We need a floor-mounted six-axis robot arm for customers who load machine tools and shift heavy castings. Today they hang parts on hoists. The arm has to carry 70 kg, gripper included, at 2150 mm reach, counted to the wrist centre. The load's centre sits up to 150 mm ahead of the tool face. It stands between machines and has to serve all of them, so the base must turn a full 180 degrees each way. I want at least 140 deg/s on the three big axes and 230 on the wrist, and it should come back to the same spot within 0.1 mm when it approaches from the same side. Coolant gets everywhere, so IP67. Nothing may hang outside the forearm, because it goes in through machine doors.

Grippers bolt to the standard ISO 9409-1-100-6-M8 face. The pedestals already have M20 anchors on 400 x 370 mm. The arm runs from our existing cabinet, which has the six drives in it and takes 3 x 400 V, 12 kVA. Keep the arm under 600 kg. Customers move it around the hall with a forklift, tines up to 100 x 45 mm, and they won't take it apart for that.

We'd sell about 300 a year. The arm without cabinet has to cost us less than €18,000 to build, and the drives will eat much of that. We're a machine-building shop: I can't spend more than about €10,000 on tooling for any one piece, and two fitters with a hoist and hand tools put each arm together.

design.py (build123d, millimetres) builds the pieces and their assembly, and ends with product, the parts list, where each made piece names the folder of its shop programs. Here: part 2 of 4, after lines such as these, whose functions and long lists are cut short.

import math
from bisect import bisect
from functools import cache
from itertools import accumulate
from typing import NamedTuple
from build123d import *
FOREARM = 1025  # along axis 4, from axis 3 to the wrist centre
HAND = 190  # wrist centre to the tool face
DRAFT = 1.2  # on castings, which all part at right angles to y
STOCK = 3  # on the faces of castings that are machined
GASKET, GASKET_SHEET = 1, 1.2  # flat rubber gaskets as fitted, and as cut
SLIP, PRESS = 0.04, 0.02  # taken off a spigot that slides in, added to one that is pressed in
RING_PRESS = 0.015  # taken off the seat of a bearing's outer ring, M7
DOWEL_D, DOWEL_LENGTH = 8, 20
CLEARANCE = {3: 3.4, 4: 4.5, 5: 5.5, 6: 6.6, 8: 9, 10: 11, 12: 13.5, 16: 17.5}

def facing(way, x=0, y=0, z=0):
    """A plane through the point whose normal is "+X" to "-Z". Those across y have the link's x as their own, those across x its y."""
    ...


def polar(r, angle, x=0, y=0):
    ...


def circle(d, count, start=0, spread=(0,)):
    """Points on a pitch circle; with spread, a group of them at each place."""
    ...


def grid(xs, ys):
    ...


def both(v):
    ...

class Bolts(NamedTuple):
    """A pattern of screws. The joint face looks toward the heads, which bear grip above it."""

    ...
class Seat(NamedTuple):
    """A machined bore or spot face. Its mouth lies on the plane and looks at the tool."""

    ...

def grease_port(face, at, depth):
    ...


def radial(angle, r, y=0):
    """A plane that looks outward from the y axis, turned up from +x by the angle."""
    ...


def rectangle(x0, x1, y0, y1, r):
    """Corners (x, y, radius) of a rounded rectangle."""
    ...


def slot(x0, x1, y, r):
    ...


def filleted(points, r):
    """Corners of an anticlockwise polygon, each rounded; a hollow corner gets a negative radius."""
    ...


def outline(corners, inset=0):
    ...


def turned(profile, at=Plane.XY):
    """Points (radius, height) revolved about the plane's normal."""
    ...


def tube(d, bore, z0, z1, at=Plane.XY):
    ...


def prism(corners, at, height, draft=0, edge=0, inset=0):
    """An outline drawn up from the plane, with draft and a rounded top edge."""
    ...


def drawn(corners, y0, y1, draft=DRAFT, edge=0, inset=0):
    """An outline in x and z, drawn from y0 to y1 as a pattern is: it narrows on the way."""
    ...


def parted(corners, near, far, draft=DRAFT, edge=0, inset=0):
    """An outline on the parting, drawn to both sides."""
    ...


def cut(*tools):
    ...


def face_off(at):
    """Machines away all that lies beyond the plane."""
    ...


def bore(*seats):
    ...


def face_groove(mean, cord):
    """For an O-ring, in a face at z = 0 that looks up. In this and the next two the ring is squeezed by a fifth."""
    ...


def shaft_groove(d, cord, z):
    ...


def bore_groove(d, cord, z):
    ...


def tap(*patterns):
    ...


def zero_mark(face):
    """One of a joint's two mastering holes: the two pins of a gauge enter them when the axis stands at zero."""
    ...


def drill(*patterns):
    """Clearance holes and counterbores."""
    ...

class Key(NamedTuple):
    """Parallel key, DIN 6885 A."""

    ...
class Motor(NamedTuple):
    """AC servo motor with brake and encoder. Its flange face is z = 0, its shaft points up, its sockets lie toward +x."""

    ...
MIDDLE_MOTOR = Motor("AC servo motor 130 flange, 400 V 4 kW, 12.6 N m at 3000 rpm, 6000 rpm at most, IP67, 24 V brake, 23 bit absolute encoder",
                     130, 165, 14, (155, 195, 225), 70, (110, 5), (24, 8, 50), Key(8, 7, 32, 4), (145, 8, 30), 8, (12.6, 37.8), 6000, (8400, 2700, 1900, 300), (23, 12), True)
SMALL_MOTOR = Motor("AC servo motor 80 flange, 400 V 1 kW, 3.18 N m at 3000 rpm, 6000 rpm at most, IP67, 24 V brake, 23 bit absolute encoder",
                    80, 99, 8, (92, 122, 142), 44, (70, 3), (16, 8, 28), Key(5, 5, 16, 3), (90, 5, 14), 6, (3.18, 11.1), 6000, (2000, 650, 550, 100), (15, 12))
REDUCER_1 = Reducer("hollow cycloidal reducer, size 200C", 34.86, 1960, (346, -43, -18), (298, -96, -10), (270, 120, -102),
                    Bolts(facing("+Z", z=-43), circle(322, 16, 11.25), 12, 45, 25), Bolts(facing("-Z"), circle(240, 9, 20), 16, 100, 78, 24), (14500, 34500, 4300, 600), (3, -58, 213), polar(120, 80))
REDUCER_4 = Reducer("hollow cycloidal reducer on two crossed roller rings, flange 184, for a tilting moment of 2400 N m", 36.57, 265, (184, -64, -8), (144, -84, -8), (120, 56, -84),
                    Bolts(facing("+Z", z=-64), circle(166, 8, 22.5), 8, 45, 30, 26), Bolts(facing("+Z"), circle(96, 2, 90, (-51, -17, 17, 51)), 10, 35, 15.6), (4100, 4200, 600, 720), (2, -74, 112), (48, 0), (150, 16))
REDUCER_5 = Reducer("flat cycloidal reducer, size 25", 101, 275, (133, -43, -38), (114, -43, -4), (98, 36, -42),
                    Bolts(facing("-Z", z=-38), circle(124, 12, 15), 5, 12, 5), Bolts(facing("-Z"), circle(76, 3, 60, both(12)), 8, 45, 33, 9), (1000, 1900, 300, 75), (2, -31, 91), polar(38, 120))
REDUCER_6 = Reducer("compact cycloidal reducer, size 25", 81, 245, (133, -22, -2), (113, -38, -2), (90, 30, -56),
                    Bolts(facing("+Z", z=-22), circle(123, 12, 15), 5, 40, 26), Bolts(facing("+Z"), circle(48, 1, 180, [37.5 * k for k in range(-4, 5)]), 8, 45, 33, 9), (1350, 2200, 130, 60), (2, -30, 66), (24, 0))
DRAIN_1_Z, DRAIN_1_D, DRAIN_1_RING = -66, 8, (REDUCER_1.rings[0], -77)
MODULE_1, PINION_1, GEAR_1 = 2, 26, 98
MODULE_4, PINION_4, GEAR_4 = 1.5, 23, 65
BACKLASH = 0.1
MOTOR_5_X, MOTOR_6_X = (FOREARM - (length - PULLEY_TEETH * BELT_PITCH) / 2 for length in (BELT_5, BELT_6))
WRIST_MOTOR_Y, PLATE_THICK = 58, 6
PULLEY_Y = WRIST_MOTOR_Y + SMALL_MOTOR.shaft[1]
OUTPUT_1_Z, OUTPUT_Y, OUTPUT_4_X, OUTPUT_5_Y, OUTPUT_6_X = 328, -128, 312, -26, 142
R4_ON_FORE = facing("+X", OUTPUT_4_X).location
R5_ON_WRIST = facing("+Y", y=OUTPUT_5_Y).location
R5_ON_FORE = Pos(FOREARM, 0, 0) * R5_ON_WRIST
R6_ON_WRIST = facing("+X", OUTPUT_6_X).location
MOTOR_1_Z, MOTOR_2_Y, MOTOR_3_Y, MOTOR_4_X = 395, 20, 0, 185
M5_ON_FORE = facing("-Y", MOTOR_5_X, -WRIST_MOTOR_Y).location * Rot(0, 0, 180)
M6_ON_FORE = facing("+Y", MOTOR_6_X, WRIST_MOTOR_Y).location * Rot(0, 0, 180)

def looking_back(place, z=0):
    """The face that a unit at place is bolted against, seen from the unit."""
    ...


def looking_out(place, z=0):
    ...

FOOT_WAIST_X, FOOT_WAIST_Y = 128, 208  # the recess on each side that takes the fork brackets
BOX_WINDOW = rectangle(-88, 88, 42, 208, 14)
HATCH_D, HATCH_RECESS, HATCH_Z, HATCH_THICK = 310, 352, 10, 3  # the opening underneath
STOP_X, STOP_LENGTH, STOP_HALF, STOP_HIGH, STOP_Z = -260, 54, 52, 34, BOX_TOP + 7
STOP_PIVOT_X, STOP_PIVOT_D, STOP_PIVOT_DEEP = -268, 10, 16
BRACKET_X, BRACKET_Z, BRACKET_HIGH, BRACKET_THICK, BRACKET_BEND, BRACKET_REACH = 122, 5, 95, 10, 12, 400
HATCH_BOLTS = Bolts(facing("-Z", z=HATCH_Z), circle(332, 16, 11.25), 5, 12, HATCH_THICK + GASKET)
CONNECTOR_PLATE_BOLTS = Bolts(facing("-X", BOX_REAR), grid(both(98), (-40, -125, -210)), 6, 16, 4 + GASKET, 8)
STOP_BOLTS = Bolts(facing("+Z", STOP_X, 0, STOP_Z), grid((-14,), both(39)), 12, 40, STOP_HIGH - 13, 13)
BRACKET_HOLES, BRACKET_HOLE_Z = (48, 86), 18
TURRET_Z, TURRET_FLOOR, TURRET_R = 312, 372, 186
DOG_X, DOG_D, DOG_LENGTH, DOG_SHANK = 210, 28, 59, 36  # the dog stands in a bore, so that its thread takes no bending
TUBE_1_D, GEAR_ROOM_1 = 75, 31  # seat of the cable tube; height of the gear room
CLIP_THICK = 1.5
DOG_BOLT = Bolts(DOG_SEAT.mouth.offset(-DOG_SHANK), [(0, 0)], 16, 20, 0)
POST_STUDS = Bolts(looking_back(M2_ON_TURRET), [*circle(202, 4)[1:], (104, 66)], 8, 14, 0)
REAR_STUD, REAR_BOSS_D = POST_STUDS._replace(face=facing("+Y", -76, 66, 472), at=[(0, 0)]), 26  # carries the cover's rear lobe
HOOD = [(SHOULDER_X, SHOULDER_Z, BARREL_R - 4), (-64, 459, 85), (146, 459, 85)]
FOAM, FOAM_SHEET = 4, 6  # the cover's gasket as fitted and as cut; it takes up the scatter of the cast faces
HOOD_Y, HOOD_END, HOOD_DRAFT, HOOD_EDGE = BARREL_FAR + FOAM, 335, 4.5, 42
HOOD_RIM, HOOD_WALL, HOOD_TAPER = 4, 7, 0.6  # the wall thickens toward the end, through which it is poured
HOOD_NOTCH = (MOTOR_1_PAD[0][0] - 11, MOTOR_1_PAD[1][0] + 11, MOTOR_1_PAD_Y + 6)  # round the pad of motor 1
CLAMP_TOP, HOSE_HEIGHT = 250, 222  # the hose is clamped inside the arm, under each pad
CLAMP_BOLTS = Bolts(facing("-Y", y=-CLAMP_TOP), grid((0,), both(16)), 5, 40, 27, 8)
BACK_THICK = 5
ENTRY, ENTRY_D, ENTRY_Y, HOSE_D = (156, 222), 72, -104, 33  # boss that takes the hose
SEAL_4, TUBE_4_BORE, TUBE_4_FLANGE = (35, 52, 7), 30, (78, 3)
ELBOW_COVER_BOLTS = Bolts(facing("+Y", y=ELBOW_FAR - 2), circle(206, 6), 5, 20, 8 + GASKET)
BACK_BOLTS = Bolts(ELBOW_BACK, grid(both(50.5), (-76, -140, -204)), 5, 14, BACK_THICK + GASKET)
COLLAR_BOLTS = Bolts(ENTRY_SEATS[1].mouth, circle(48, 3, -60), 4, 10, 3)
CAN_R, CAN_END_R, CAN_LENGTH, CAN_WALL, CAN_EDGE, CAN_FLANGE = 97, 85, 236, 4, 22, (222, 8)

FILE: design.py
def can_form(wall=0, stock=0):
    """The cover of motor 3 as a solid that stands on its flange; with wall, its hollow."""
    with BuildPart() as form:
        with BuildSketch(Plane.XZ) as half:
            Polygon((0, -stock), (CAN_R - wall, -stock), (CAN_END_R - wall, CAN_LENGTH - wall), (0, CAN_LENGTH - wall), align=None)
            fillet(half.vertices().group_by(Axis.Y)[-1].sort_by(Axis.X)[-1], CAN_EDGE - wall)
        revolve(axis=Axis.Z)
        if not wall:
            add(turned([(0, -stock), (CAN_FLANGE[0] / 2 + stock / 10, -stock), (CAN_FLANGE[0] / 2 - 0.4, CAN_FLANGE[1]), (0, CAN_FLANGE[1])]))
    return form.part


CAN_ON_ELBOW = ELBOW_COVER_BOLTS.face.offset(GASKET).location


def make_elbow_cover():
    with BuildPart() as cover:
        add(can_form())
        cut(can_form(CAN_WALL))
        drill(ELBOW_COVER_BOLTS.on(CAN_ON_ELBOW.inverse()))
    return cover.part


# ---------------------------------------------------------------- forearm
ROOT_WASHER = (10.5, 18, 1.6)  # ISO 7092, hardened
ROOT_X, ROOT_WALL_X, ROOT_OPENING = OUTPUT_4_X - 6, OUTPUT_4_X + REDUCER_4.out_bolts.grip - ROOT_WASHER[2], 72
FORE_HALF, FORE_SIDE, FORE_EDGE, HEAD_R, FORE_WALL = 70, 88, 11, 78, 7
# along, half height, half width, corner radius
NECK = [(ROOT_X - 2 * STOCK, 90, 90, 88), (345, 88, 92, 82), (392, 83, 98, 68), (442, 77, 102, 54), (492, 73.5, 101, 41), (542, 71.5, 95, 27), (591, 70.3, 90, 16), (640, FORE_HALF, FORE_SIDE, FORE_EDGE)]
FORE_PLAN = [(600, -FORE_HALF + 20, 20), (955, -FORE_HALF - 120, -120), (FOREARM, 0, HEAD_R), (955, FORE_HALF + 120, -120), (600, FORE_HALF - 20, 20)]
CROWN, CROWN_Y = slot(495, FOREARM + 6, 0, 51), 100  # the raised panel over the belt
SEAM_Y, COVER_X = 76, 400
CROTCH_X, CHEEK_Y, FORK_Y = 891, 65, 50
TRAY = [(432, -33, 20), (945, -113, -60), (FOREARM, 0, 69), (945, 113, -60), (432, 33, 20)]  # the opening under each side cover
TRAY_Y, CHEEK_TRAY_Y = WRIST_MOTOR_Y + 2, 70
PLATE_HALF, PLATE_SLOTS, PLATE_TRAVEL = (68, 49), grid(both(57), both(37)), 4
MOTOR_WINDOW = [(47, -42), (47, 42), (-47, 42), (-47, 23), (-66, 23), (-66, -23), (-47, -23), (-47, -42)]
WINDOWS = [rectangle(422, 508, -42, 42, 10), rectangle(666, 708, -42, 42, 10), *(filleted([(x + u, v) for u, v in MOTOR_WINDOW], 6) for x in (MOTOR_5_X, MOTOR_6_X))]
ROOM_HALF = WRIST_MOTOR_Y - 9  # between the side walls
FORE_CLIP_X, FORE_CLIP_D = 478, 18  # a clip holds the lines that come through axis 4, on a lug in the first near window
FORE_CLIP_LUG = slot(FORE_CLIP_X, FORE_CLIP_X + 30, 0, 9)
FORE_CLIP_HOLE = Bolts(facing("-Y", FORE_CLIP_X, -TRAY_Y), [(0, 0)], 6, 0, 0, through=TRAY_Y - ROOM_HALF)
FORE_CLIP_BOLT = Bolts(facing("+Y", FORE_CLIP_X, -ROOM_HALF), [(0, 0)], FORE_CLIP_HOLE.d, 12, CLIP_THICK)
FORK_BEARING, FORK_SEAL = (80, 100, 10), (75, 95, 8)
FORK_SHIM = (90, 99.8, 0.5)  # chosen by measuring from the wrist's cheek to the shoulder, so that only reducer 5 locates the wrist

FORE_ROOT_SEATS = [Seat(facing("-X", ROOT_X), REDUCER_4.carrier[0], OUTPUT_4_X - ROOT_X, 0.5), Seat(facing("-X", OUTPUT_4_X), TUBE_4_FLANGE[0], TUBE_4_FLANGE[1]), Seat(facing("-X", OUTPUT_4_X + TUBE_4_FLANGE[1]), ROOT_OPENING, ROOT_WALL_X - OUTPUT_4_X)]
ROOT_BACK_FACE = Seat(facing("-X", ROOT_WALL_X), 120, 4)  # under the washers
FORE_NEAR_SEATS = [Seat(facing("-Y", FOREARM, -SEAM_Y), REDUCER_5.flange[0] + 2, SEAM_Y + OUTPUT_5_Y + REDUCER_5.flange[2]), Seat(looking_back(R5_ON_FORE, REDUCER_5.flange[2]), REDUCER_5.case[0], 15, 0.5)]
FORE_FAR_SEATS = [Seat(facing("+Y", FOREARM, CHEEK_TRAY_Y), FORK_BEARING[1] - RING_PRESS, FORK_BEARING[2] + FORK_SHIM[2], 0.5), Seat(facing("+Y", FOREARM, CHEEK_TRAY_Y - FORK_BEARING[2] - FORK_SHIM[2]), FORK_SEAL[1], 11, 0.5)]
PLATE_WASHER = (5.3, 10, 1)  # ISO 7089
PLATE_BOLTS = [Bolts(looking_out(place), PLATE_SLOTS, 5, 16, PLATE_THICK + PLATE_WASHER[2], through=9) for place in (M5_ON_FORE, M6_ON_FORE)]
COVER_BOLTS = Bolts(facing("-Y", y=-SEAM_Y), grid(range(448, CROTCH_X, 146), both(59)), 4, 12, 5, 16)
HEAD_BOLTS = COVER_BOLTS._replace(at=[polar(72, a, FOREARM) for a in (*both(35), *both(105))], d=3, grip=6)  # on the narrow rim round axis 5
FLIP = Rot(180, 0, 0)  # from the forearm's near side to its far side
ROOT_DOWEL = REDUCER_4.dowel_seat(R4_ON_FORE)._replace(depth=ROOT_WALL_X - OUTPUT_4_X + STOCK)
AIR_PORT = Bolts(facing("+X", CROTCH_X), [(0, 0)], 14, 8, 0, through=8, fine=1)
DRIVER_PORTS = AIR_PORT._replace(at=REDUCER_4.out_bolts.at, d=20, fine=1.5)  # each root screw goes straight in through one, on a long driver, before the wrist and its motors are fitted
FORE_MARKS = [facing("+Y", ROOT_X + 8, NECK[0][2]), facing("+Z", FOREARM, CHEEK_Y - 3, HEAD_R - 1)]


def neck_section(x, half, side, r):
    """A rounded rectangle across the forearm; top and bottom fall by the draft from the parting."""
    t = math.radians(DRAFT)
    centre = (side - r, half - (side - r) * math.tan(t) - r / math.cos(t))
    a, m, b = (polar(r, angle, *centre) for angle in (90 - DRAFT, 45, 0))
    edges = []
    for way in (1, -1):
        at = lambda p, up: (x, way * p[0], way * up * p[1])
        edges += [Edge.make_line(at((0, half), 1), at(a, 1)), Edge.make_three_point_arc(at(a, 1), at(m, 1), at(b, 1)), Edge.make_line(at(b, 1), at(b, -1)),
                  Edge.make_three_point_arc(at(b, -1), at(m, -1), at(a, -1)), Edge.make_line(at(a, -1), at((0, half), -1))]
    return Wire(edges)


@cache
def forearm_shape():
    """The forearm with its side covers, as one solid."""
    with BuildPart() as shape:
        add(parted(FORE_PLAN, -FORE_SIDE, FORE_SIDE, edge=FORE_EDGE))
        face_off(facing("-X", NECK[-1][0]))
        add(Solid.make_loft([neck_section(*row) for row in NECK]))
    return shape.part


def cover_room(y):
    """All that lies in the near cover's place, beyond y."""
    plan = [(COVER_X, -y), (COVER_X, -SEAM_Y - STOCK - 1), (COVER_X - 2, -SEAM_Y - 60), (2 * FOREARM, -SEAM_Y - 60), (2 * FOREARM, -y)]
    return Solid.extrude(Face(Wire.make_polygon([(*p, -150) for p in plan])), (0, 0, 300))


@cache
def forearm_skin(stock=0):
    """The forearm as cast, without its hollow and bores."""
    with BuildPart() as skin:
        add(forearm_shape())
        for side in (Pos(), FLIP):
            cut(side * cover_room(SEAM_Y + stock))
            cut(side * drawn(TRAY, -SEAM_Y - STOCK - 1, -CHEEK_TRAY_Y, 2))
            cut(side * drawn(rectangle(TRAY[0][0] - 19, CROTCH_X - 16, -52, 52, 19), -SEAM_Y, -TRAY_Y, 2))
    return skin.part


@cache
def fork_gap():
    with BuildPart() as gap:
        add(prism(rectangle(CROTCH_X, FOREARM + 120, -CHEEK_Y, CHEEK_Y, 12), facing("+Z", z=-120), 240))
        for way in ("-Y", "+Y"):
            cut(turned([(0, FORK_Y), (HEAD_R - 4, FORK_Y), (HEAD_R + 1, FORK_Y + 5), (HEAD_R + 1, CHEEK_Y + 5), (0, CHEEK_Y + 5)], facing(way, FOREARM)))
    return gap.part


@cache
def forearm_room():
    """What the core leaves hollow."""
    side = ROOM_HALF
    with BuildPart() as room:
        add(Solid.make_loft([neck_section(*row) for row in ((ROOT_WALL_X + 2, 81, 81, 79), (362, 78, 72, 60), (402, 74, 56, 30), (442, 69, side, 14), (482, 66, side, 12), (522, 64, side, 12), (562, FORE_HALF - FORE_WALL, side, 12))], True))
        extrude(room.faces().sort_by(Axis.X)[-1], amount=CROTCH_X - 8 - 562)
        add([prism(window, Plane.XZ.offset(-TRAY_Y - 2), 2 * TRAY_Y + 4) for window in WINDOWS])
        cut(prism(FORE_CLIP_LUG, Plane.XZ.offset(side), TRAY_Y + 2 - side))
    return room.part


def plate_pocket(x):
    return rectangle(x - PLATE_HALF[0] - PLATE_TRAVEL, x + PLATE_HALF[0] + PLATE_TRAVEL, -PLATE_HALF[1] - 1, PLATE_HALF[1] + 1, 7)


def make_forearm():
    with BuildPart() as forearm:
        add(forearm_skin())
        cut(fork_gap())
        cut(forearm_room())
        face_off(facing("-X", ROOT_X))
        cut(prism(plate_pocket(MOTOR_5_X), Plane.XZ.offset(WRIST_MOTOR_Y), 5), FLIP * prism(plate_pocket(MOTOR_6_X), Plane.XZ.offset(WRIST_MOTOR_Y), 5))
        bore(*FORE_ROOT_SEATS, *FORE_NEAR_SEATS, *FORE_FAR_SEATS, ROOT_DOWEL)
        cut(tube(ROOT_BACK_FACE.d, 0, -ROOT_BACK_FACE.depth, 0, ROOT_BACK_FACE.mouth))
        drill(REDUCER_4.out_bolts.on(R4_ON_FORE))
        tap(REDUCER_5.case_bolts.on(R5_ON_FORE), *PLATE_BOLTS, *(b.on(side) for b in (COVER_BOLTS, HEAD_BOLTS) for side in (Pos(), FLIP)), AIR_PORT, DRIVER_PORTS, FORE_CLIP_HOLE)
        for mark in FORE_MARKS:
            zero_mark(mark)
    return forearm.part


def cover_form(stock=0):
    """A side cover as a solid."""
    with BuildPart() as form:
        add(forearm_shape() & cover_room(SEAM_Y + GASKET - stock))
        add(drawn(CROWN, -FORE_SIDE + 3, -CROWN_Y, 42, 6))
        face_off(Plane((COVER_X + 0.5, -SEAM_Y, 0), (0, 0, 1), (-1, -0.03, 0)))
    return form.part


def cover_hollow():
    """Room for the belt and the back of a motor."""
    return drawn(TRAY, STOCK - SEAM_Y - GASKET, -FORE_SIDE + 4, 5, inset=0.5).fuse(drawn(CROWN, -FORE_SIDE + 5, -CROWN_Y + 4, 42, 4, inset=4), drawn(rectangle(418, 500, -46, 46, 14), -FORE_SIDE + 5, -94, 5))


def make_side_cover():
    with BuildPart() as cover:
        add(cover_form())
        cut(cover_hollow())
        drill(COVER_BOLTS, HEAD_BOLTS)
    return cover.part


# ---------------------------------------------------------------- wrist
WRIST_R, WRIST_HALF, NOSE_R, NOSE_X = 68, 47, 67, OUTPUT_6_X + REDUCER_6.flange[1]
WAIST_R = 63  # the nose is slimmer where it passes between the fork's cheeks
NOSE_PLUG_X, NOSE_PLUG_Y = 98, -67
TRUNNION_SPIGOT, SHAFT_BEARING, DRIVE_BEARING, DRIVE_BEARINGS_X = 46, (17, 35, 10), (20, 47, 14), (38, 64)
DRIVE_BEARINGS_END = DRIVE_BEARINGS_X[1] + DRIVE_BEARING[2]

_nose = facing("+X", NOSE_X)
WRIST_CHEEKS = [Seat(facing(way, y=y), 2 * HEAD_R + 6, WAIST_R + 1 - WRIST_HALF) for way, y in (("-Y", -WAIST_R - 1), ("+Y", WAIST_R + 1))]
WRIST_NEAR_SEATS = [Seat(facing("-Y", y=-WRIST_HALF), REDUCER_5.case[0] + 3, WRIST_HALF + OUTPUT_5_Y - 3), Seat(facing("-Y", y=OUTPUT_5_Y - 3), REDUCER_5.carrier[0], 3, 0.5)]
WRIST_FAR_SEATS = [Seat(facing("+Y", y=WRIST_HALF), TRUNNION_SPIGOT, WRIST_HALF + 23, 0.5)]
_room_x = OUTPUT_6_X + REDUCER_6.carrier[2] - 1
NOSE_SEAT_DEEP = 28  # the seat of reducer 6 runs on past the grease port, which opens into it
WRIST_NOSE_SEATS = [Seat(_nose, REDUCER_6.case[0], NOSE_SEAT_DEEP, 0.5), Seat(_nose.offset(-NOSE_SEAT_DEEP), REDUCER_6.carrier[0] + 6, NOSE_X - NOSE_SEAT_DEEP - _room_x),
                    Seat(facing("+X", _room_x), DRIVE_BEARING[1] - RING_PRESS, _room_x - DRIVE_BEARINGS_X[0], 0.5), Seat(facing("+X", DRIVE_BEARINGS_X[0]), 44, DRIVE_BEARINGS_X[0] - 5)]
CIRCLIP_THICK, CIRCLIP_SLOT = 1.75, 1.85  # DIN 472, which takes the mitre gear's thrust
CIRCLIP_GROOVE = Seat(facing("+X", DRIVE_BEARINGS_END + CIRCLIP_SLOT), 49.5, CIRCLIP_SLOT)
TRUNNION_BOLTS = Bolts(facing("+Y", y=WRIST_HALF), circle(57, 6, 30), 5, 30, 19, 6)
TRUNNION_RING = (66, 1.5)  # O-ring round those screws: mean diameter, cord
# Grease goes in at the tool flange, and leaves reducer 6 by the nose's port or, once that is shut, through the open bearings and past the mitre gears by the rear one
WRIST_PORTS = [grease_port(facing("-Y", NOSE_PLUG_X, NOSE_PLUG_Y), [(0, 0)], 24), grease_port(radial(210, WRIST_R - 0.5, 12), [(0, 0)], 0)._replace(through=12)]
WRIST_MARKS = [radial(90, WRIST_R - 1, WRIST_HALF - 8), facing("+Y", NOSE_X - 7, NOSE_R)]


@cache
def wrist_skin():
    """The wrist body as cast, without its bores."""
    high = WRIST_HALF + STOCK
    with BuildPart() as skin:
        add(turned([(0, -high), (WRIST_R - 1.2, -high), (WRIST_R, 0), (WRIST_R - 1.2, high), (0, high)], facing("+Y")))
        add(turned([(0, 10), (high - 4, 10), (WAIST_R, 55), (WAIST_R, 86), (NOSE_R, 108), (NOSE_R, NOSE_X + 2 * STOCK), (0, NOSE_X + 2 * STOCK)], facing("+X")))
        add(turned([(0, 50), (9.5, 50), (8.5, -NOSE_PLUG_Y), (0, -NOSE_PLUG_Y)], facing("-Y", NOSE_PLUG_X)))
    return skin.part


@cache
def wrist_room():
    """Cored out behind the mitre gears."""
    with BuildPart() as room:
        add(tube(2 * WRIST_R - 24, 0, -4, 28, facing("+Y")))
        fillet(room.edges().filter_by(GeomType.CIRCLE), 6)
        face_off(facing("+X", 20))
    return room.part


def make_wrist_body():
    with BuildPart() as wrist:
        add(wrist_skin())
        cut(wrist_room())
        face_off(_nose)
        bore(*WRIST_CHEEKS, *WRIST_NEAR_SEATS, *WRIST_FAR_SEATS, *WRIST_NOSE_SEATS, REDUCER_5.dowel_seat(R5_ON_WRIST))
        cut(tube(CIRCLIP_GROOVE.d, 0, -CIRCLIP_SLOT, 0, CIRCLIP_GROOVE.mouth), TRUNNION_BOLTS.face.location * face_groove(*TRUNNION_RING))
        tap(REDUCER_5.out_bolts.on(R5_ON_WRIST), REDUCER_6.case_bolts.on(R6_ON_WRIST), TRUNNION_BOLTS, *WRIST_PORTS)
        for mark in WRIST_MARKS:
            zero_mark(mark)
    return wrist.part


# ---------------------------------------------------------------- gears and shafts
def spur(module, teeth):
    """Involute teeth of 20 degrees, one of them on +x."""
    pitch, angle = module * teeth / 2, math.radians(20)
    base, root, tip = pitch * math.cos(angle), pitch - 1.25 * module, pitch + module
    rolled = lambda r: math.tan(a := math.acos(min(base / r, 1))) - a
    half = lambda r: math.degrees((math.pi * module - BACKLASH * 2) / (4 * pitch) + rolled(pitch) - rolled(r))
    low, edges = max(base, root + 0.3 * module), []
    for k in range(teeth):
        at = lambda r, side, more=0: polar(r, k * 360 / teeth + side * half(r) + more)
        edges += [Edge.make_line(at(root, -1), at(low, -1)), Edge.make_three_point_arc(at(low, -1), at(pitch, -1), at(tip, -1)), Edge.make_three_point_arc(at(tip, -1), at(tip, 0), at(tip, 1)),
                  Edge.make_three_point_arc(at(tip, 1), at(pitch, 1), at(low, 1)), Edge.make_line(at(low, 1), at(root, 1)), Edge.make_line(at(root, 1), at(root, -1, 360 / teeth))]
    return Face(Wire(edges))


def keyway_top(d, key):
    """From the axis to the roof of the hub's keyway."""
    return d / 2 - key.deep + key.h + 0.3


def hub_keyway(d, key, z0, z1):
    cut(Solid.make_box(keyway_top(d, key), key.w, z1 - z0, Plane((0, -key.w / 2, z0))))


def shaft_keyway(key, place):
    cut(prism(slot(*both((key.length - key.w) / 2), 0, key.w / 2), Plane(place), key.h))


def key_on(d, key, z):
    return facing("+X", d / 2 - key.deep, 0, z).location * Rot(0, 0, 90)


def end_bolt(d, z, grip, way="+Z"):
    """The screw in a shaft's end that holds a wheel on it."""
    return Bolts(facing(way, z=z), [(0, 0)], d, {5: 12, 6: 16, 8: 20}[d], grip)


class Pinion(NamedTuple):
    """Sits against its motor's shoulder at z = 0."""

    motor: Motor
    module: float
    teeth: int
    length: float
    face: float
    hub: float
    recess: float

    @property
    def seat(self):
        return self.motor.shaft[2] - self.motor.shaft[1] + 0.5


class CentreGear(NamedTuple):
    """Piloted on the reducer's input sleeve, which enters it at z = 0."""

    module: float
    teeth: int
    face: float
    bore: float
    pilot: float
    bolts: Bolts


PINION_ONE, PINION_FOUR = Pinion(MIDDLE_MOTOR, MODULE_1, PINION_1, 50, 20, 44, 30), Pinion(SMALL_MOTOR, MODULE_4, PINION_4, 20.5, 20.5, 0, 0)
GEAR_ONE = CentreGear(MODULE_1, GEAR_1, 18, 80, REDUCER_1.carrier[1], Bolts(facing("+Z", z=3), circle(100, 6), 6, 20, 8, 7))
GEAR_FOUR = CentreGear(MODULE_4, GEAR_4, 14, 37, REDUCER_4.carrier[1], Bolts(facing("+Z", z=2), circle(48, 6), 4, 16, 7.5, 4.5))
GEAR_1_ON_INPUT, GEAR_4_ON_INPUT = Pos(0, 0, 9), facing("-Z", z=REDUCER_4.carrier[2] - 16).location
WASHERS = {5: (5.3, 15, 1.2), 6: (6.6, 22, 2), 8: (9, 28, 3)}  # bore, diameter, thickness


def pinion(p):
    with BuildPart() as wheel:
        extrude(Pos(0, 0, p.length - p.face) * spur(p.module, p.teeth), amount=p.face, dir=(0, 0, 1))
        if p.hub:
            add(tube(p.hub, 0, 0, p.length - p.face))
            cut(tube(p.recess, 0, p.seat, p.length))
        cut(tube(p.motor.shaft[0], 0, 0, p.length))
        bore(Seat(facing("-Z"), p.motor.shaft[0], 1, 0.4))
        hub_keyway(p.motor.shaft[0], p.motor.key, 0, p.length)
    return wheel.part


def make_pinion_1():
    return pinion(PINION_ONE)


def make_pinion_4():
    return pinion(PINION_FOUR)


def centre_gear(g):
    with BuildPart() as wheel:
        extrude(spur(g.module, g.teeth), amount=g.face, dir=(0, 0, 1))
        cut(tube(g.bore, 0, 0, g.face))
        bore(Seat(facing("-Z"), g.pilot, g.bolts.face.origin.Z, 0.4))
        drill(g.bolts)
    return wheel.part


def make_centre_gear_1():
    return centre_gear(GEAR_ONE)


def make_centre_gear_4():
    return centre_gear(GEAR_FOUR)


def stepped(outside, inside=(), edge=0.4):
    """A turned piece from its steps (diameter, from, to), with its edges broken. A step that enters a seal has a fourth size, the depth of a cone of 25 degrees at its start."""
    side = lambda steps: [(d / 2, z) for d, z0, z1, *_ in steps for z in (z0, z1)]
    points = side(outside) + side(inside or [(0, outside[0][1], outside[-1][2])])[::-1]
    cones = {(d / 2, z0): cone[0] for d, z0, _, *cone in outside if cone}
    profile = []
    for a, b, c in zip(points[-1:] + points, points, points[1:] + points[:1]):
        u, v = (Vector(b) - Vector(a)), (Vector(c) - Vector(b))
        outer = u.cross(v).Z > 0 and b[0] > 0 and min(u.length, v.length) > 2 * edge > 0
        if b in cones:
            profile += [(b[0] - cones[b], b[1]), (b[0], b[1] + cones[b] / math.tan(math.radians(25)))]
        else:
            profile += [tuple(Vector(b) + w.normalized() * edge)[:2] for w in (-u, v)] if outer else [b]
    return profile


MITRE_MODULE, MITRE_TEETH, MITRE_BORE, MITRE_FRONT, MITRE_BACK = 2, 20, 12, 16.5, 34  # from the apex
MITRE_KEY, INPUT_6_KEY = Key(4, 4, 12, 2.5), SMALL_MOTOR.key
MITRE_SHIM = (12.1, 22, 0.5)  # behind each gear, chosen to set the mesh and its backlash
INPUT_6_X, INPUT_6_BORE, INPUT_6_HUB, INPUT_6_WASHER = DRIVE_BEARINGS_END, 14, 30, (5.3, 20, 1.2)  # its hub clamps both inner rings
SHAFT_BEARINGS_Y = (MITRE_BACK + 2, PULLEY_Y - 2 - SHAFT_BEARING[2])
PULLEY_END = WRIST_MOTOR_Y + SMALL_MOTOR.shaft[2]
_collar = MITRE_BACK + MITRE_SHIM[2]
_gear_seat = (MITRE_BORE - SLIP / 2, MITRE_FRONT + 0.5, _collar)
CROSS_SHAFT = [_gear_seat, (22, _collar, SHAFT_BEARINGS_Y[0]), (SHAFT_BEARING[0] + PRESS / 2, SHAFT_BEARINGS_Y[0], PULLEY_Y - 1), (SMALL_MOTOR.shaft[0] - SLIP / 2, PULLEY_Y - 1, PULLEY_END)]
DRIVE_SHAFT = [_gear_seat, (26, _collar, DRIVE_BEARINGS_X[0]), (DRIVE_BEARING[0] + PRESS / 2, DRIVE_BEARINGS_X[0], INPUT_6_X - 0.5), (INPUT_6_BORE - SLIP / 2, INPUT_6_X - 0.5, INPUT_6_X + INPUT_6_HUB - 0.5)]
DRIVE_GAP = DRIVE_BEARINGS_X[1] - DRIVE_BEARINGS_X[0] - DRIVE_BEARING[2]

DRIVE_SPACERS = {"Inner": (DRIVE_BEARING[0] + 0.1, 26, DRIVE_GAP), "Outer": (41, DRIVE_BEARING[1] - 0.1, DRIVE_GAP)}
MITRE_KEY_AT = key_on(MITRE_BORE, MITRE_KEY, 25)
PULLEY_KEY_AT, INPUT_6_KEY_AT = key_on(SMALL_MOTOR.shaft[0], SMALL_MOTOR.key, (PULLEY_Y + PULLEY_END) / 2), key_on(INPUT_6_BORE, INPUT_6_KEY, INPUT_6_X + INPUT_6_HUB / 2)
MITRE_BOLT = end_bolt(5, MITRE_FRONT + 0.5, 0.5 + WASHERS[5][2], "-Z")
INPUT_6_BOLT = end_bolt(5, DRIVE_SHAFT[-1][2], 0.5 + INPUT_6_WASHER[2])
PULLEY_BOLT = end_bolt(6, SMALL_MOTOR.shaft[2], 0.5 + WASHERS[6][2])
PINION_BOLT = end_bolt(8, MIDDLE_MOTOR.shaft[2], 0.5 + WASHERS[8][2])
PULLEY_ON_CROSS_SHAFT = Pos(0, 0, WRIST_MOTOR_Y)  # the pulley's end of the shaft is like a motor's


def make_cross_shaft():
    with BuildPart() as shaft:
        add(turned(stepped(CROSS_SHAFT)))
        shaft_keyway(MITRE_KEY, MITRE_KEY_AT)
        shaft_keyway(SMALL_MOTOR.key, PULLEY_KEY_AT)
        tap(MITRE_BOLT, PULLEY_BOLT.on(PULLEY_ON_CROSS_SHAFT))
    return shaft.part


def make_drive_shaft():
    with BuildPart() as shaft:
        add(turned(stepped(DRIVE_SHAFT)))
        shaft_keyway(MITRE_KEY, MITRE_KEY_AT)
        shaft_keyway(INPUT_6_KEY, INPUT_6_KEY_AT)
        tap(MITRE_BOLT, INPUT_6_BOLT)
    return shaft.part


# ---------------------------------------------------------------- turned pieces: outside steps and bore steps
_y = SHAFT_BEARINGS_Y
CROSS_SEAL, CROSS_SEAL_Y = (22, 32, 5.5), _y[0] + SHAFT_BEARING[2] + 1  # runs on the spacer and keeps the grease from belt 6
_fork_bearing_y = CHEEK_TRAY_Y - FORK_BEARING[2]
TRUNNION = ([(TRUNNION_SPIGOT - SLIP, _y[0], WRIST_HALF), (FORK_SEAL[0], WRIST_HALF, _fork_bearing_y, 2), (FORK_BEARING[0] + PRESS / 2, _fork_bearing_y, CHEEK_TRAY_Y), (FORK_BEARING[0] + 6, CHEEK_TRAY_Y, CHEEK_TRAY_Y + 2)],
            [(SHAFT_BEARING[1] - RING_PRESS, _y[0], CROSS_SEAL_Y - 1), (28, CROSS_SEAL_Y - 1, CROSS_SEAL_Y), (CROSS_SEAL[1], CROSS_SEAL_Y, _y[1]), (SHAFT_BEARING[1] - RING_PRESS, _y[1], CHEEK_TRAY_Y + 2)])
SPIGOT_RING = (TRUNNION_SPIGOT, 1.5, 41)  # O-ring: on this diameter, cord, place
FLANGE_D, FLANGE_THICK, FLANGE_SEAL, FLANGE_SEAL_X = 125, 37, (80, 100, 7), OUTPUT_6_X + 1.5
CAP_NECK_D = 110  # clears the heads of the seal cap's screws, which the flange hides
_case_end, _cap_rim, _cap_end = OUTPUT_6_X + REDUCER_6.case[2], NOSE_X + REDUCER_6.case_bolts.grip, HAND - FLANGE_THICK - 1
SEAL_CAP = ([(REDUCER_6.flange[0], _case_end, _cap_rim), (CAP_NECK_D, _cap_rim, _cap_end)],
            [(FLANGE_SEAL[1], _case_end, FLANGE_SEAL_X + FLANGE_SEAL[2]), (FLANGE_SEAL[0] + 4, FLANGE_SEAL_X + FLANGE_SEAL[2], _cap_end)])
# Tool face to ISO 9409-1-100-6-M8: rim 125, recess 63 H7, six blind M8 and a blind dowel hole 8 H7 on a circle of 100
TOOL_FLANGE = ([(REDUCER_6.carrier[1] - SLIP, OUTPUT_6_X - 2, OUTPUT_6_X), (FLANGE_SEAL[0], OUTPUT_6_X, HAND - FLANGE_THICK, 1), (FLANGE_D, HAND - FLANGE_THICK, HAND)],
               [(0, OUTPUT_6_X - 2, HAND - 22), (32, HAND - 22, HAND - 6), (63, HAND - 6, HAND)])
TOOL_BOLTS, TOOL_DOWEL = Bolts(facing("+Z", z=HAND), circle(100, 6), 8, 16, 0), Seat(facing("+Z", 0, 50, HAND), 8, 12)
FLANGE_DOWEL = Seat(facing("+Z", *REDUCER_6.dowel, HAND - 6), DOWEL_D, HAND - 6 - OUTPUT_6_X + 1)  # clocks the flange on its reducer
FLANGE_PORT, FLANGE_MARK = grease_port(facing("+Z", z=HAND - 22), [(0, 0)], 30), facing("+X", FLANGE_D / 2, 0, HAND - FLANGE_THICK + 6)
# A gland shuts the top of the cable tube, flush with the turret's floor: three screws squeeze a rubber disc between two plates, against the tube and all lines
GLAND_D, GLAND_PLATE, GLAND_RUBBER, GLAND_SHEET = 70, 6, 7, 8  # the rubber as squeezed and as cut
GLAND_Z = TURRET_FLOOR - 2 * GLAND_PLATE - GLAND_RUBBER
GLAND_BOLTS = Bolts(facing("+Z", z=GLAND_PLATE), circle(28, 3, 60), 5, 20, GLAND_RUBBER + GLAND_PLATE)
GRIP = 0.5  # by which rubber and clips are tight on what they hold, on the diameter
BUSH_PRESS, DISC_PRESS = 1.3, 2.4  # added to the diameter of a rubber bush and of the rubber disc: a seventh of their walls
TUBE_1_PRESS = 0.09
_roof = OUTPUT_1_Z + GEAR_ROOM_1
CABLE_TUBE_1 = ([(78, 222, _roof, 1.5), (TUBE_1_D + TUBE_1_PRESS, _roof, TURRET_FLOOR)], [(68, 222, GLAND_Z), (GLAND_D, GLAND_Z, TURRET_FLOOR)])
TUBE_4_PLAY = 0.2  # of the flange in its recess, so that the forearm seats on the reducer alone; the tube's O-ring takes it round
_tube_4_end = OUTPUT_4_X + TUBE_4_FLANGE[1] - TUBE_4_PLAY
CABLE_TUBE_4 = ([(SEAL_4[0], MOTOR_4_X - 1, OUTPUT_4_X, 1.5), (TUBE_4_FLANGE[0] - 0.2, OUTPUT_4_X, _tube_4_end)], [(TUBE_4_BORE, MOTOR_4_X - 1, _tube_4_end)])
TUBE_RINGS = {1: (CABLE_TUBE_1[0][0][0], 3, REDUCER_1.carrier[2] + 3), 4: (SEAL_4[0], 2, -2.5)}  # O-rings in the end walls of the hollow reducers: on this diameter, cord, place
STOP_DOG = [(DOG_BOLT.d, -DOG_BOLT.length, 0), (DOG_D - SLIP / 2, 0, DOG_SHANK + DOG_LENGTH)]
DOG_RELIEF, DOG_SOCKET = (13, 3), (10, 10, 14)  # behind the thread: diameter, width; for the key: across flats, depth, depth drilled
COLLAR_BORE, COLLAR_HIGH = 36, 12
HOSE_COLLAR = ([(57, 0, COLLAR_BOLTS.grip), (40, COLLAR_BOLTS.grip, COLLAR_HIGH)], [(COLLAR_BORE, 0, COLLAR_HIGH)])
POST_HEX, POST_LENGTH, REAR_POST_LENGTH = 17, *(HOOD_END - HOOD_WALL - studs.face.origin.Y for studs in (POST_STUDS, REAR_STUD))
# The harness: diameter of each power, encoder and air line, and its place in the gland (from the middle, angle)
LINES = {"power 1": (11, 17, 120), "power 2": (14, 17, 240), "power 3": (11, 17, 0), "encoder 1": (5.5, 26, 150), "encoder 2": (5.5, 26, 206), "power 4": (7, 26, 178),
         "encoder 3": (5.5, 26, 24), "power 5": (7, 26, 48), "power 6": (7, 26, 72), "encoder 4": (5.5, 26, 96), "encoder 5": (5.5, 26, 274), "air": (8, 26, 302), "encoder 6": (5.5, 26, 330)}
BUNDLE_D = 32  # the clip on the hatch squeezes the lines to this
BUNDLE_PACKED = 0.7  # below the gland the lines lie closer, by this factor
HARNESS_POST, HARNESS_POST_HIGH = (-66, -62), 35  # on the hatch


def plain_turning(steps, holes=None):
    with BuildPart() as part:
        add(turned(stepped(*steps)))
        if holes:
            drill(holes)
    return part.part


def make_trunnion():
    with BuildPart() as trunnion:
        add(plain_turning(TRUNNION, TRUNNION_BOLTS.on(facing("+Y").location.inverse())))
        cut(shaft_groove(*SPIGOT_RING))
    return trunnion.part


def make_seal_cap():
    return plain_turning(SEAL_CAP, REDUCER_6.case_bolts.on(Pos(0, 0, OUTPUT_6_X)))


def make_tool_flange():
    with BuildPart() as flange:
        add(turned(stepped(*TOOL_FLANGE)))
        drill(REDUCER_6.out_bolts.on(Pos(0, 0, OUTPUT_6_X)))
        tap(TOOL_BOLTS, FLANGE_PORT)
        bore(TOOL_DOWEL, FLANGE_DOWEL)
        zero_mark(FLANGE_MARK)
    return flange.part


def make_cable_tube_1():
    return plain_turning(CABLE_TUBE_1)


def make_cable_tube_4():
    return plain_turning(CABLE_TUBE_4)


def make_stop_dog():
    (across, deep, drilled), end = DOG_SOCKET, STOP_DOG[1][2]
    with BuildPart() as dog:
        add(turned(stepped(STOP_DOG)))
        cut(tube(DOG_D, DOG_RELIEF[0], -DOG_RELIEF[1], 0), tube(across - 0.2, 0, end - drilled, end))
        hex_socket(across, end, deep)
    return dog.part


def make_hose_collar():
    return plain_turning(HOSE_COLLAR, COLLAR_BOLTS._replace(face=Plane.XY))


def post_ends(length):
    return [Bolts(face, [(0, 0)], 8, 16, 0) for face in (facing("-Z"), facing("+Z", z=length))]


def post(length):
    with BuildPart() as bar:
        with BuildSketch():
            RegularPolygon(POST_HEX / 2, 6, major_radius=False)
        extrude(amount=length)
        tap(*post_ends(length))
    return bar.part


def make_cover_post():
    return post(POST_LENGTH)


def make_rear_post():
    return post(REAR_POST_LENGTH)


# ---------------------------------------------------------------- milled pieces
# The finger swings aside, so that axis 1 reaches 180 degrees both ways. It then meets a polyurethane roll and, once that is squeezed, lies flat on the block's wall.
# The drive's peak torque puts 23 kN on the dog, 530 MPa at its root
FINGER, FINGER_HIGH, FINGER_SWING, FINGER_BORE = [(0, 0, 13), (61, 0, 11)], 25, 26, STOP_PIVOT_D + 0.1
ROLL_D, CHANNEL_HIGH, CHANNEL_FLARE = 16, FINGER_HIGH + 1, 30
_pivot, _flank = STOP_PIVOT_X - STOP_X, FINGER_SWING - math.degrees(math.asin((FINGER[0][2] - FINGER[1][2]) / FINGER[1][0]))
STOP_CHANNEL = [(x, y, FINGER[0][2] + 0.5) for x, y in ((_pivot, 0), *(polar(52, angle, _pivot) for angle in both(CHANNEL_FLARE)))]
ROLLS = [polar(FINGER[0][2] + ROLL_D / 2, side * (_flank + 90), *polar(24, side * _flank, _pivot)) for side in both(1)]
# Each hose clamp is split; it is screwed shut on the hose on the bench and drawn into the arm with it
CLAMP_SIZE, CLAMP_CAP = (24, 56, CLAMP_TOP - HOSE_HEIGHT), 22
CAP_BOLTS = Bolts(facing("-Z", z=-CLAMP_SIZE[2]), grid((0,), both(23)), 4, 30, CLAMP_CAP)
CLAMP_EYE = Seat(facing("+X", CLAMP_SIZE[0] / 2, 0, -CLAMP_SIZE[2]), HOSE_D - GRIP, CLAMP_SIZE[0] + 0.5)


def make_stop_block():
    with BuildPart() as block:
        Box(STOP_LENGTH, 2 * STOP_HALF, STOP_HIGH, align=(Align.CENTER, Align.CENTER, Align.MIN))
        cut(prism(STOP_CHANNEL, Plane.XY, CHANNEL_HIGH), *(tube(ROLL_D - GRIP, 0, 0, CHANNEL_HIGH, facing("+Z", *at)) for at in ROLLS))
        cut(tube(STOP_PIVOT_D, 0, 0, STOP_HIGH, facing("+Z", _pivot)))
        drill(STOP_BOLTS._replace(face=Plane.XY))
    return block.part


def make_stop_finger():
    with BuildPart() as finger:
        extrude(outline(FINGER), amount=FINGER_HIGH)
        cut(tube(FINGER_BORE, 0, 0, FINGER_HIGH))
    return finger.part


def make_hose_clamp():
    with BuildPart() as clamp:
        Box(*CLAMP_SIZE, align=(Align.CENTER, Align.CENTER, Align.MAX))
        bore(CLAMP_EYE)
        tap(CLAMP_BOLTS._replace(face=Plane.XY), CAP_BOLTS)
    return clamp.part


def make_hose_clamp_cap():
    with BuildPart() as cap:
        with Locations((0, 0, -CLAMP_SIZE[2])):
            Box(*CLAMP_SIZE[:2], CLAMP_CAP, align=(Align.CENTER, Align.CENTER, Align.MAX))
        bore(CLAMP_EYE)
        drill(CAP_BOLTS)
    return cap.part


# ---------------------------------------------------------------- pieces cut from sheet
class Flat(NamedTuple):
    outline: list  # corners, or one circle (x, y, r)
    thick: float
    windows: list = []
    holes: list = []  # (x, y, diameter)
    tapped: list = []


def holes_for(b):
    return [(x, y, CLEARANCE[b.d]) for x, y in b.at]


def shrunk(corners, by):
    return [(x, y, r - by) for x, y, r in corners]


def turned_over(corners):
    """The outline as it lies on a face whose y points down."""
    return [(x, -y, r) for x, y, r in corners[::-1]]


def flat(f):
    with BuildPart() as sheet:
        with BuildSketch():
            add(outline(f.outline) if len(f.outline) > 1 else Face(Wire.make_circle(f.outline[0][2])))
            for window in f.windows:
                add(outline(window), mode=Mode.SUBTRACT)
            for x, y, d in f.holes:
                with Locations((x, y)):
                    Circle(d / 2, mode=Mode.SUBTRACT)
        extrude(amount=f.thick)
        if f.tapped:
            tap(*f.tapped)
    return sheet.part


def tapped_through(thick, at, d, fine=0):
    return Bolts(facing("+Z", z=thick), at, d, 0, 0, through=thick, fine=fine)


def from_inside(at, d, length, grip):
    return Bolts(facing("-Z"), [(x, -y) for x, y in at], d, length, grip)


class Connector(NamedTuple):
    """Heavy-duty connector of the B series on the connector plate. Its sizes differ only in these lengths."""

    size: str
    at: tuple
    pitch: float  # of the flange's screws
    opening: float  # in the plate
    flange: float
    body: float  # housing and hood
    insert: float
    entry: tuple  # the hood's hole for the cabinet's cable: the wall that it leaves by, diameter

    @property
    def bolts(self):
        return Bolts(facing("+Z", *self.at, PANEL_THICK), grid(both(16), both(self.pitch / 2)), 4, 10, 4)

    @property
    def cut_out(self):
        (x, y), w, h = self.at, 17.5, self.opening / 2
        return rectangle(x - w, x + w, y - h, y + h, 3)


# The connector plate, seen from behind with y down: cut-outs and holes of a size 16 B and a size 24 B bulkhead housing. All its screw threads are blind.
PANEL_THICK, PLUG_AT, AIR_AT, EARTH_AT, CELL_CLIP_AT = 12, (-56, -125), (-8, -188), (22, -54), (-28, -72)
SIGNAL_PLUG = Connector("16 B", PLUG_AT, 103, 86, 114, 94, 84, ("+Z", 25))  # takes the encoder lines; its cable leaves by the hood's end
POWER_PLUG = Connector("24 B", (-PLUG_AT[0], PLUG_AT[1]), 130, 112, 140, 120, 110, ("+X", 40))  # takes the motor and brake lines, on the far side
BOARD_AT, BOARD_SIZE, BOARD_THICK, STANDOFF, STANDOFF_STUD = (0, -144), (60, 70), 1.6, 10, 6  # encoder battery board
BOARD_HOLES = grid(both(BOARD_SIZE[0] / 2 - 5), both(BOARD_SIZE[1] / 2 - 5))
STANDOFF_HOLES = from_inside([(BOARD_AT[0] + x, BOARD_AT[1] + y) for x, y in BOARD_HOLES], 3, STANDOFF_STUD, 0)
CLIP_BOLT, EARTH_BOLT = (from_inside([at], 5, 8, CLIP_THICK) for at in (CELL_CLIP_AT, EARTH_AT))
PANEL_BOLTS = CONNECTOR_PLATE_BOLTS._replace(face=facing("+Z", z=-GASKET))
AIR_INLET = tapped_through(PANEL_THICK, [AIR_AT], 14, 1)
_panel = rectangle(-107, 107, -230, -26, 6)
PANEL = Flat(_panel, PANEL_THICK, [SIGNAL_PLUG.cut_out, POWER_PLUG.cut_out], tapped=[SIGNAL_PLUG.bolts, POWER_PLUG.bolts, STANDOFF_HOLES, AIR_INLET, CLIP_BOLT, EARTH_BOLT])
PANEL_GASKET = Flat(_panel, GASKET_SHEET, [turned_over(BOX_WINDOW)], holes_for(CONNECTOR_PLATE_BOLTS))
_hatch = [(0, 0, HATCH_RECESS / 2 - 1)]
HATCH, HATCH_GASKET = Flat(_hatch, HATCH_THICK, holes=[*holes_for(HATCH_BOLTS), (HARNESS_POST[0], -HARNESS_POST[1], CLEARANCE[6])]), Flat(_hatch, GASKET_SHEET, holes=[*holes_for(HATCH_BOLTS), (0, 0, HATCH_D)])
_back = rectangle(-57, 57, -226, -54, 18)
BACK, BACK_GASKET = Flat(_back, BACK_THICK, holes=holes_for(BACK_BOLTS)), Flat(_back, GASKET_SHEET, [rectangle(-44, 44, -215, -64, 10)], holes_for(BACK_BOLTS))
CAN_GASKET = Flat([(0, 0, CAN_FLANGE[0] / 2)], GASKET_SHEET, holes=[*holes_for(ELBOW_COVER_BOLTS), (0, 0, 2 * (CAN_R - CAN_WALL))])
PAD_STRIP = (9, 20)  # foam round the pad of motor 1, which the cover's notch squeezes by a third
HOOD_GASKET = Flat(shrunk(HOOD, -1), FOAM_SHEET, [shrunk(HOOD, 9), rectangle(HOOD_NOTCH[0] - 6, HOOD_NOTCH[1] + 6, TURRET_Z, MOTOR_1_Z + 20, 2)])
# The lines are threaded through the gland before their contacts are put into the plugs
_gland_holes = lambda play: [(*polar(r, angle), d + play) for d, r, angle in LINES.values()]
CABLE_SEAL = Flat([(0, 0, (GLAND_D + DISC_PRESS) / 2)], GLAND_SHEET, holes=[*_gland_holes(-GRIP), *((x, y, GLAND_BOLTS.d - GRIP) for x, y in GLAND_BOLTS.at)])
LINE_HOLES, LINE_FLARE = _gland_holes(0.6), 1  # in the plates, countersunk where the lines leave, so that no edge chafes them
RETAINER = Flat([(0, 0, GLAND_D / 2 - 0.25)], GLAND_PLATE, holes=[*LINE_HOLES, *holes_for(GLAND_BOLTS)])
GLAND_BACK = RETAINER._replace(holes=LINE_HOLES, tapped=[tapped_through(GLAND_PLATE, GLAND_BOLTS.at, GLAND_BOLTS.d)])
RETAINER_FLARES, GLAND_BACK_FLARES = ([Seat(facing(way, x, y, z), d, GLAND_PLATE, LINE_FLARE) for x, y, d in LINE_HOLES] for way, z in (("+Z", GLAND_PLATE), ("-Z", 0)))
SIDE_GASKET = Flat([(COVER_X + 6, -60, 5), (955, -FORE_HALF - 120, -124), (FOREARM, 0, HEAD_R - 1.8), (955, FORE_HALF + 120, -124), (COVER_X + 6, 60, 5)], GASKET_SHEET, [TRAY], [(x, y, b.d + 0.2) for b in (COVER_BOLTS, HEAD_BOLTS) for x, y in b.at])
MOTOR_PLATE = Flat(rectangle(*both(PLATE_HALF[0]), *both(PLATE_HALF[1]), 7), PLATE_THICK, [slot(x - PLATE_TRAVEL, x + PLATE_TRAVEL, y, 3) for x, y in PLATE_SLOTS], [(0, 0, SMALL_MOTOR.spigot[0] + 0.4)],
                   [tapped_through(PLATE_THICK, SMALL_MOTOR.bolts.at, SMALL_MOTOR.bolt[1])])  # slides to tighten the belt


def make_connector_plate():
    with BuildPart() as plate:
        add(flat(PANEL))
        drill(PANEL_BOLTS)
    return plate.part


def make_cable_seal():
    return flat(CABLE_SEAL)


def flared(f, flares):
    with BuildPart() as plate:
        add(flat(f))
        bore(*flares)
    return plate.part


def make_cable_retainer():
    return flared(RETAINER, RETAINER_FLARES)


def make_gland_plate():
    return flared(GLAND_BACK, GLAND_BACK_FLARES)


def make_connector_gasket():
    return flat(PANEL_GASKET)


def make_hatch():
    return flat(HATCH)


def make_hatch_gasket():
    return flat(HATCH_GASKET)


def make_rear_cover():
    return flat(BACK)


def make_rear_gasket():
    return flat(BACK_GASKET)


def make_elbow_gasket():
    return flat(CAN_GASKET)


def make_shoulder_gasket():
    return flat(HOOD_GASKET)


def make_side_gasket():
    return flat(SIDE_GASKET)


def make_motor_plate():
    return flat(MOTOR_PLATE)


def make_battery_board():
    return flat(Flat(rectangle(*both(BOARD_SIZE[0] / 2), *both(BOARD_SIZE[1] / 2), 2), BOARD_THICK, holes=[(x, y, 3.2) for x, y in BOARD_HOLES]))


# Fork brackets: the eye stands across x, the foot lies against the base. The eye's outline is measured from the base's middle outward.
BRACKET_EYE = rectangle(268, 378, 20, 78, 7)
BRACKET_TOE_X, BRACKET_TOE_HIGH, BRACKET_SLOPE_X, BRACKET_CORNER = 32, 28, 84, 10


def fork_bracket(side):
    """side 1 stands at +x on the near side; -1 is its mirror image."""
    x0, y0 = BRACKET_X - BRACKET_THICK, FOOT_WAIST_Y + BRACKET_THICK
    with BuildPart() as bracket:
        with BuildSketch() as plan:
            Polygon((BRACKET_TOE_X, -FOOT_WAIST_Y), (BRACKET_TOE_X, -y0), (x0, -y0), (x0, -BRACKET_REACH), (BRACKET_X, -BRACKET_REACH), (BRACKET_X, -FOOT_WAIST_Y), align=None)
            fillet(plan.vertices().sort_by_distance((x0, -y0))[0], BRACKET_BEND)
            fillet(plan.vertices().sort_by_distance((BRACKET_X, -FOOT_WAIST_Y))[0], BRACKET_BEND + BRACKET_THICK)
        extrude(amount=BRACKET_HIGH)
        fillet(bracket.edges().filter_by(Axis.X).group_by(Axis.Y)[0], BRACKET_CORNER)
        with BuildSketch(Plane.XZ.offset(FOOT_WAIST_Y)):
            Polygon((BRACKET_TOE_X, BRACKET_TOE_HIGH), (BRACKET_SLOPE_X, BRACKET_HIGH), (BRACKET_TOE_X, BRACKET_HIGH), align=None)
            with Locations([(x, BRACKET_HOLE_Z - BRACKET_Z) for x in BRACKET_HOLES]):
                Circle(CLEARANCE[12] / 2)
        extrude(amount=BRACKET_THICK, dir=(0, -1, 0), mode=Mode.SUBTRACT)
        cut(prism([(-x, y, r) for x, y, r in BRACKET_EYE[::-1]], facing("+X", x0), BRACKET_THICK))
        if side < 0:
            mirror(about=Plane.YZ, mode=Mode.REPLACE)
    return bracket.part


def make_right_fork_bracket():
    return fork_bracket(1)


def make_left_fork_bracket():
    return fork_bracket(-1)


# ---------------------------------------------------------------- bought pieces
def motor_shell(m, z0, z1):
    return Solid.extrude(Face(Wire.make_polygon([(*polar(m.square / 2 / math.cos(math.pi / 8), 22.5 + 45 * k), z0) for k in range(8)])), (0, 0, z1 - z0))


def motor_ring(m):
    """Mean diameter and cord of the O-ring in the flange."""
    cord = 2 if m.square > 100 else 1.5
    return round(m.spigot[0] + 1.5 * cord + 1) + cord, cord


def motor_stator(m):
    with BuildPart() as stator:
        with BuildSketch(Plane.XY.offset(-m.flange)):
            Rectangle(m.square, m.square)
            Circle(m.corners / 2, mode=Mode.INTERSECT)
        extrude(amount=m.flange)
        add([motor_shell(m, -m.lengths[0], -m.flange), turned(stepped([(m.spigot[0] - SLIP, -1, m.spigot[1])], edge=0.8))])
        cut(tube(m.shaft[0] + 6.05, 0, -m.lengths[0], m.spigot[1]), tube(0.56 * m.square, 0, 12 - m.lengths[0], -m.flange - 6), face_groove(*motor_ring(m)))
        drill(m.bolts)
    return stator.part


def rotor_end(m):
    return Bolts(facing("+Z", z=m.shaft[2]), [(0, 0)], m.end_screw, 2 * m.end_screw + 3, 0)


def motor_rotor(m):
    stator, brake, encoder = m.lengths
    journal = m.shaft[0] + 6
    with BuildPart() as rotor:
        add(turned(stepped([(0.6 * m.encoder, 6 - encoder, 8 - encoder), (8, 8 - encoder, 6 - brake), (journal, 6 - brake, 9 - brake), (0.7 * m.square, 9 - brake, 14 - brake), (journal, 14 - brake, 16 - stator),
                            (0.56 * m.square - 1.5, 16 - stator, -m.flange - 10), (journal, -m.flange - 10, m.shaft[1]), (m.shaft[0] - SLIP / 2, m.shaft[1], m.shaft[2])])))
        shaft_keyway(m.key, m.key_place)
        tap(rotor_end(m))
    return rotor.part


SOCKET_LONG, PLUG_LONG = 8, {12: 24, 15: 26, 23: 40, 40: 60}


def motor_brake(m):
    """The brake's housing, which carries the two sockets."""
    stator, brake, _ = m.lengths
    with BuildPart() as housing:
        add(motor_shell(m, -brake, -stator))
        cut(tube(0.74 * m.square, 0, 8.8 - brake, 14.2 - brake), tube(m.shaft[0] + 7, 0, 5 - brake, -stator), tube(9, 0, -brake, -stator))
        for place, d in zip(m.sockets, m.plugs):
            if not m.rear_sockets:
                add(place * prism(slot(-d / 2 - 3.5, 0, 0, d / 2 + 1.5), facing("+Z", z=-22), 22))
            add(place * tube(d, d - 4, 0, SOCKET_LONG))
            add(place * Solid.make_box(1.5, 2, SOCKET_LONG, Plane((d / 2 - 3, -1, 0))))  # key
    return housing.part


def motor_encoder(m):
    _, brake, encoder = m.lengths
    return turned(stepped([(m.encoder, -encoder, -brake)], [(0, -encoder, 2 - encoder), (m.encoder - 4, 2 - encoder, 11 - encoder), (9, 11 - encoder, -brake)]))


def plug_thread(male, d, place=Pos()):
    return {"male": male, "d": d, "pitch": 1, "from": place.position, "to": (place * Pos(0, 0, SOCKET_LONG)).position}


def motor_plug(d):
    with BuildPart() as plug:
        add(turned(stepped([(d + 3, 0, d), (d, d, PLUG_LONG[d])])))
        cut(tube(d, d - 4.2, 0, SOCKET_LONG + 0.2), Solid.make_box(1.5, 2.2, SOCKET_LONG + 0.2, Plane((d / 2 - 3.1, -1.1, 0))))
    return plug.part


def main_bearings(u):
    """Bore, outside diameter, width and heights of the two main bearings."""
    if u.rollers:
        return u.carrier[0], *u.rollers, (u.flange[1] + 3, u.flange[2] - 3 - u.rollers[1])
    wall = min(u.case[0] - 2 * u.rings[0], math.hypot(*u.case_bolts.at[0]) * 2 - u.case_bolts.d) - u.carrier[0]
    width = round((u.case[2] - u.case[1]) / 6)
    return u.carrier[0], u.carrier[0] + round(0.6 * wall), width, (u.case[1] + 3, u.case[2] - 3 - width)


def main_bearing(u):
    d, outside, width, _ = main_bearings(u)
    return turned(stepped([(outside, 0, width)], [(d, 0, width)]))


def reducer_case(u, rings=(), drain=False, ports=()):
    d, outside, width, heights = main_bearings(u)
    with BuildPart() as case:
        add(turned(stepped([(u.case[0] - SLIP, *u.case[1:])], [(d + 0.4, *u.case[1:])])))
        add(turned(stepped([u.flange], [(u.case[0] - 2, *u.flange[1:])], 1.2 if u.flange[2] - u.flange[1] > 20 else 0.4)))
        cut(*(tube(outside, 0, z, z + width) for z in heights), *(face.location * face_groove(*size) for face, *size in rings), shaft_groove(u.case[0], *u.rings[:2]))
        if drain:
            cut(shaft_groove(u.case[0], *DRAIN_1_RING), tube(DRAIN_1_D, 0, 0, u.case[0], facing("+Y", z=DRAIN_1_Z)))
        for port in ports:
            tap(port)
        drill(u.case_bolts)
    return case.part


def input_bearing(u, play=0):
    """Locates the hollow input in the middle of its carrier."""
    return tube(u.carrier[1] + 8 + 2 * play, u.carrier[1] - 2, u.carrier[2] / 2 - 4 - play, u.carrier[2] / 2 + 4 + play)


def reducer_carrier(u, tube_ring=(), rings=(), ports=()):
    """tube_ring: the O-ring in the end wall of a hollow unit, which seals on the cable tube and turns it."""
    d, hollow, z0 = u.carrier
    with BuildPart() as carrier:
        add(turned(stepped([(d - SLIP, z0, 0)], [(hollow, z0, 0)])))
        if tube_ring:
            tube_d, cord, z = tube_ring
            add(tube(hollow + 2, tube_d + 0.2, z - cord / 2 - 1.5, z + cord / 2 + 1.5))
            cut(input_bearing(u, SLIP), bore_groove(*tube_ring))
        for face, *size in rings:
            cut(face.location * face_groove(*size))
        cut(face_groove(u.rings[2], u.rings[0]), tube(DOWEL_D, 0, -DOWEL_LENGTH / 2, 0, facing("+Z", *u.dowel)))
        for port in ports:
            tap(port)
        (drill if u.out_bolts.face.z_dir.Z < 0 else tap)(u.out_bolts)
    return carrier.part


def input_sleeve(u, gear, place, end):
    """The hollow input of reducers 1 and 4."""
    bolts = gear.bolts.on(place)
    with BuildPart() as sleeve:
        add([tube(u.carrier[1] - SLIP, gear.bore, *sorted((end, bolts.face.origin.Z))), input_bearing(u)])
        tap(bolts)
    return sleeve.part


def input_bolt(m):
    """The long screw that draws an input gear onto its motor's shaft."""
    return Bolts(facing("+Z", z=m.shaft[2]), [(0, 0)], m.end_screw, 80, 77 - 2 * m.end_screw)


def input_gear(u, m):
    """The input of reducers 2 and 3, in its motor's frame."""
    d, shoulder, end = m.shaft
    with BuildPart() as gear:
        add(turned(stepped([(u.carrier[1] - SLIP, shoulder, end + 8), (0.55 * u.carrier[1], end + 8, end + input_bolt(m).grip)], [(d, shoulder, end + 0.5), (CLEARANCE[m.end_screw], end + 0.5, end + input_bolt(m).grip)])))
        hub_keyway(d, m.key, shoulder, end)
    return gear.part


def make_reducer_5_input():
    """In the frame of a motor's shaft, whose end it has."""
    m = SMALL_MOTOR
    with BuildPart() as shaft:
        add(turned(stepped([(REDUCER_5.carrier[1] - SLIP, -28, m.shaft[1] - 2), (22, m.shaft[1] - 2, m.shaft[1]), (m.shaft[0] - SLIP / 2, *m.shaft[1:])])))
        shaft_keyway(m.key, m.key_place)
        tap(rotor_end(m))
    return shaft.part


def make_reducer_6_input():
    end = INPUT_6_X + INPUT_6_HUB
    with BuildPart() as hub:
        add(turned(stepped([(26, INPUT_6_X, INPUT_6_X + 5), (REDUCER_6.carrier[1] - SLIP, INPUT_6_X + 5, end)], [(INPUT_6_BORE, INPUT_6_X, end)])))
        hub_keyway(INPUT_6_BORE, INPUT_6_KEY, INPUT_6_X, end)
    return hub.part
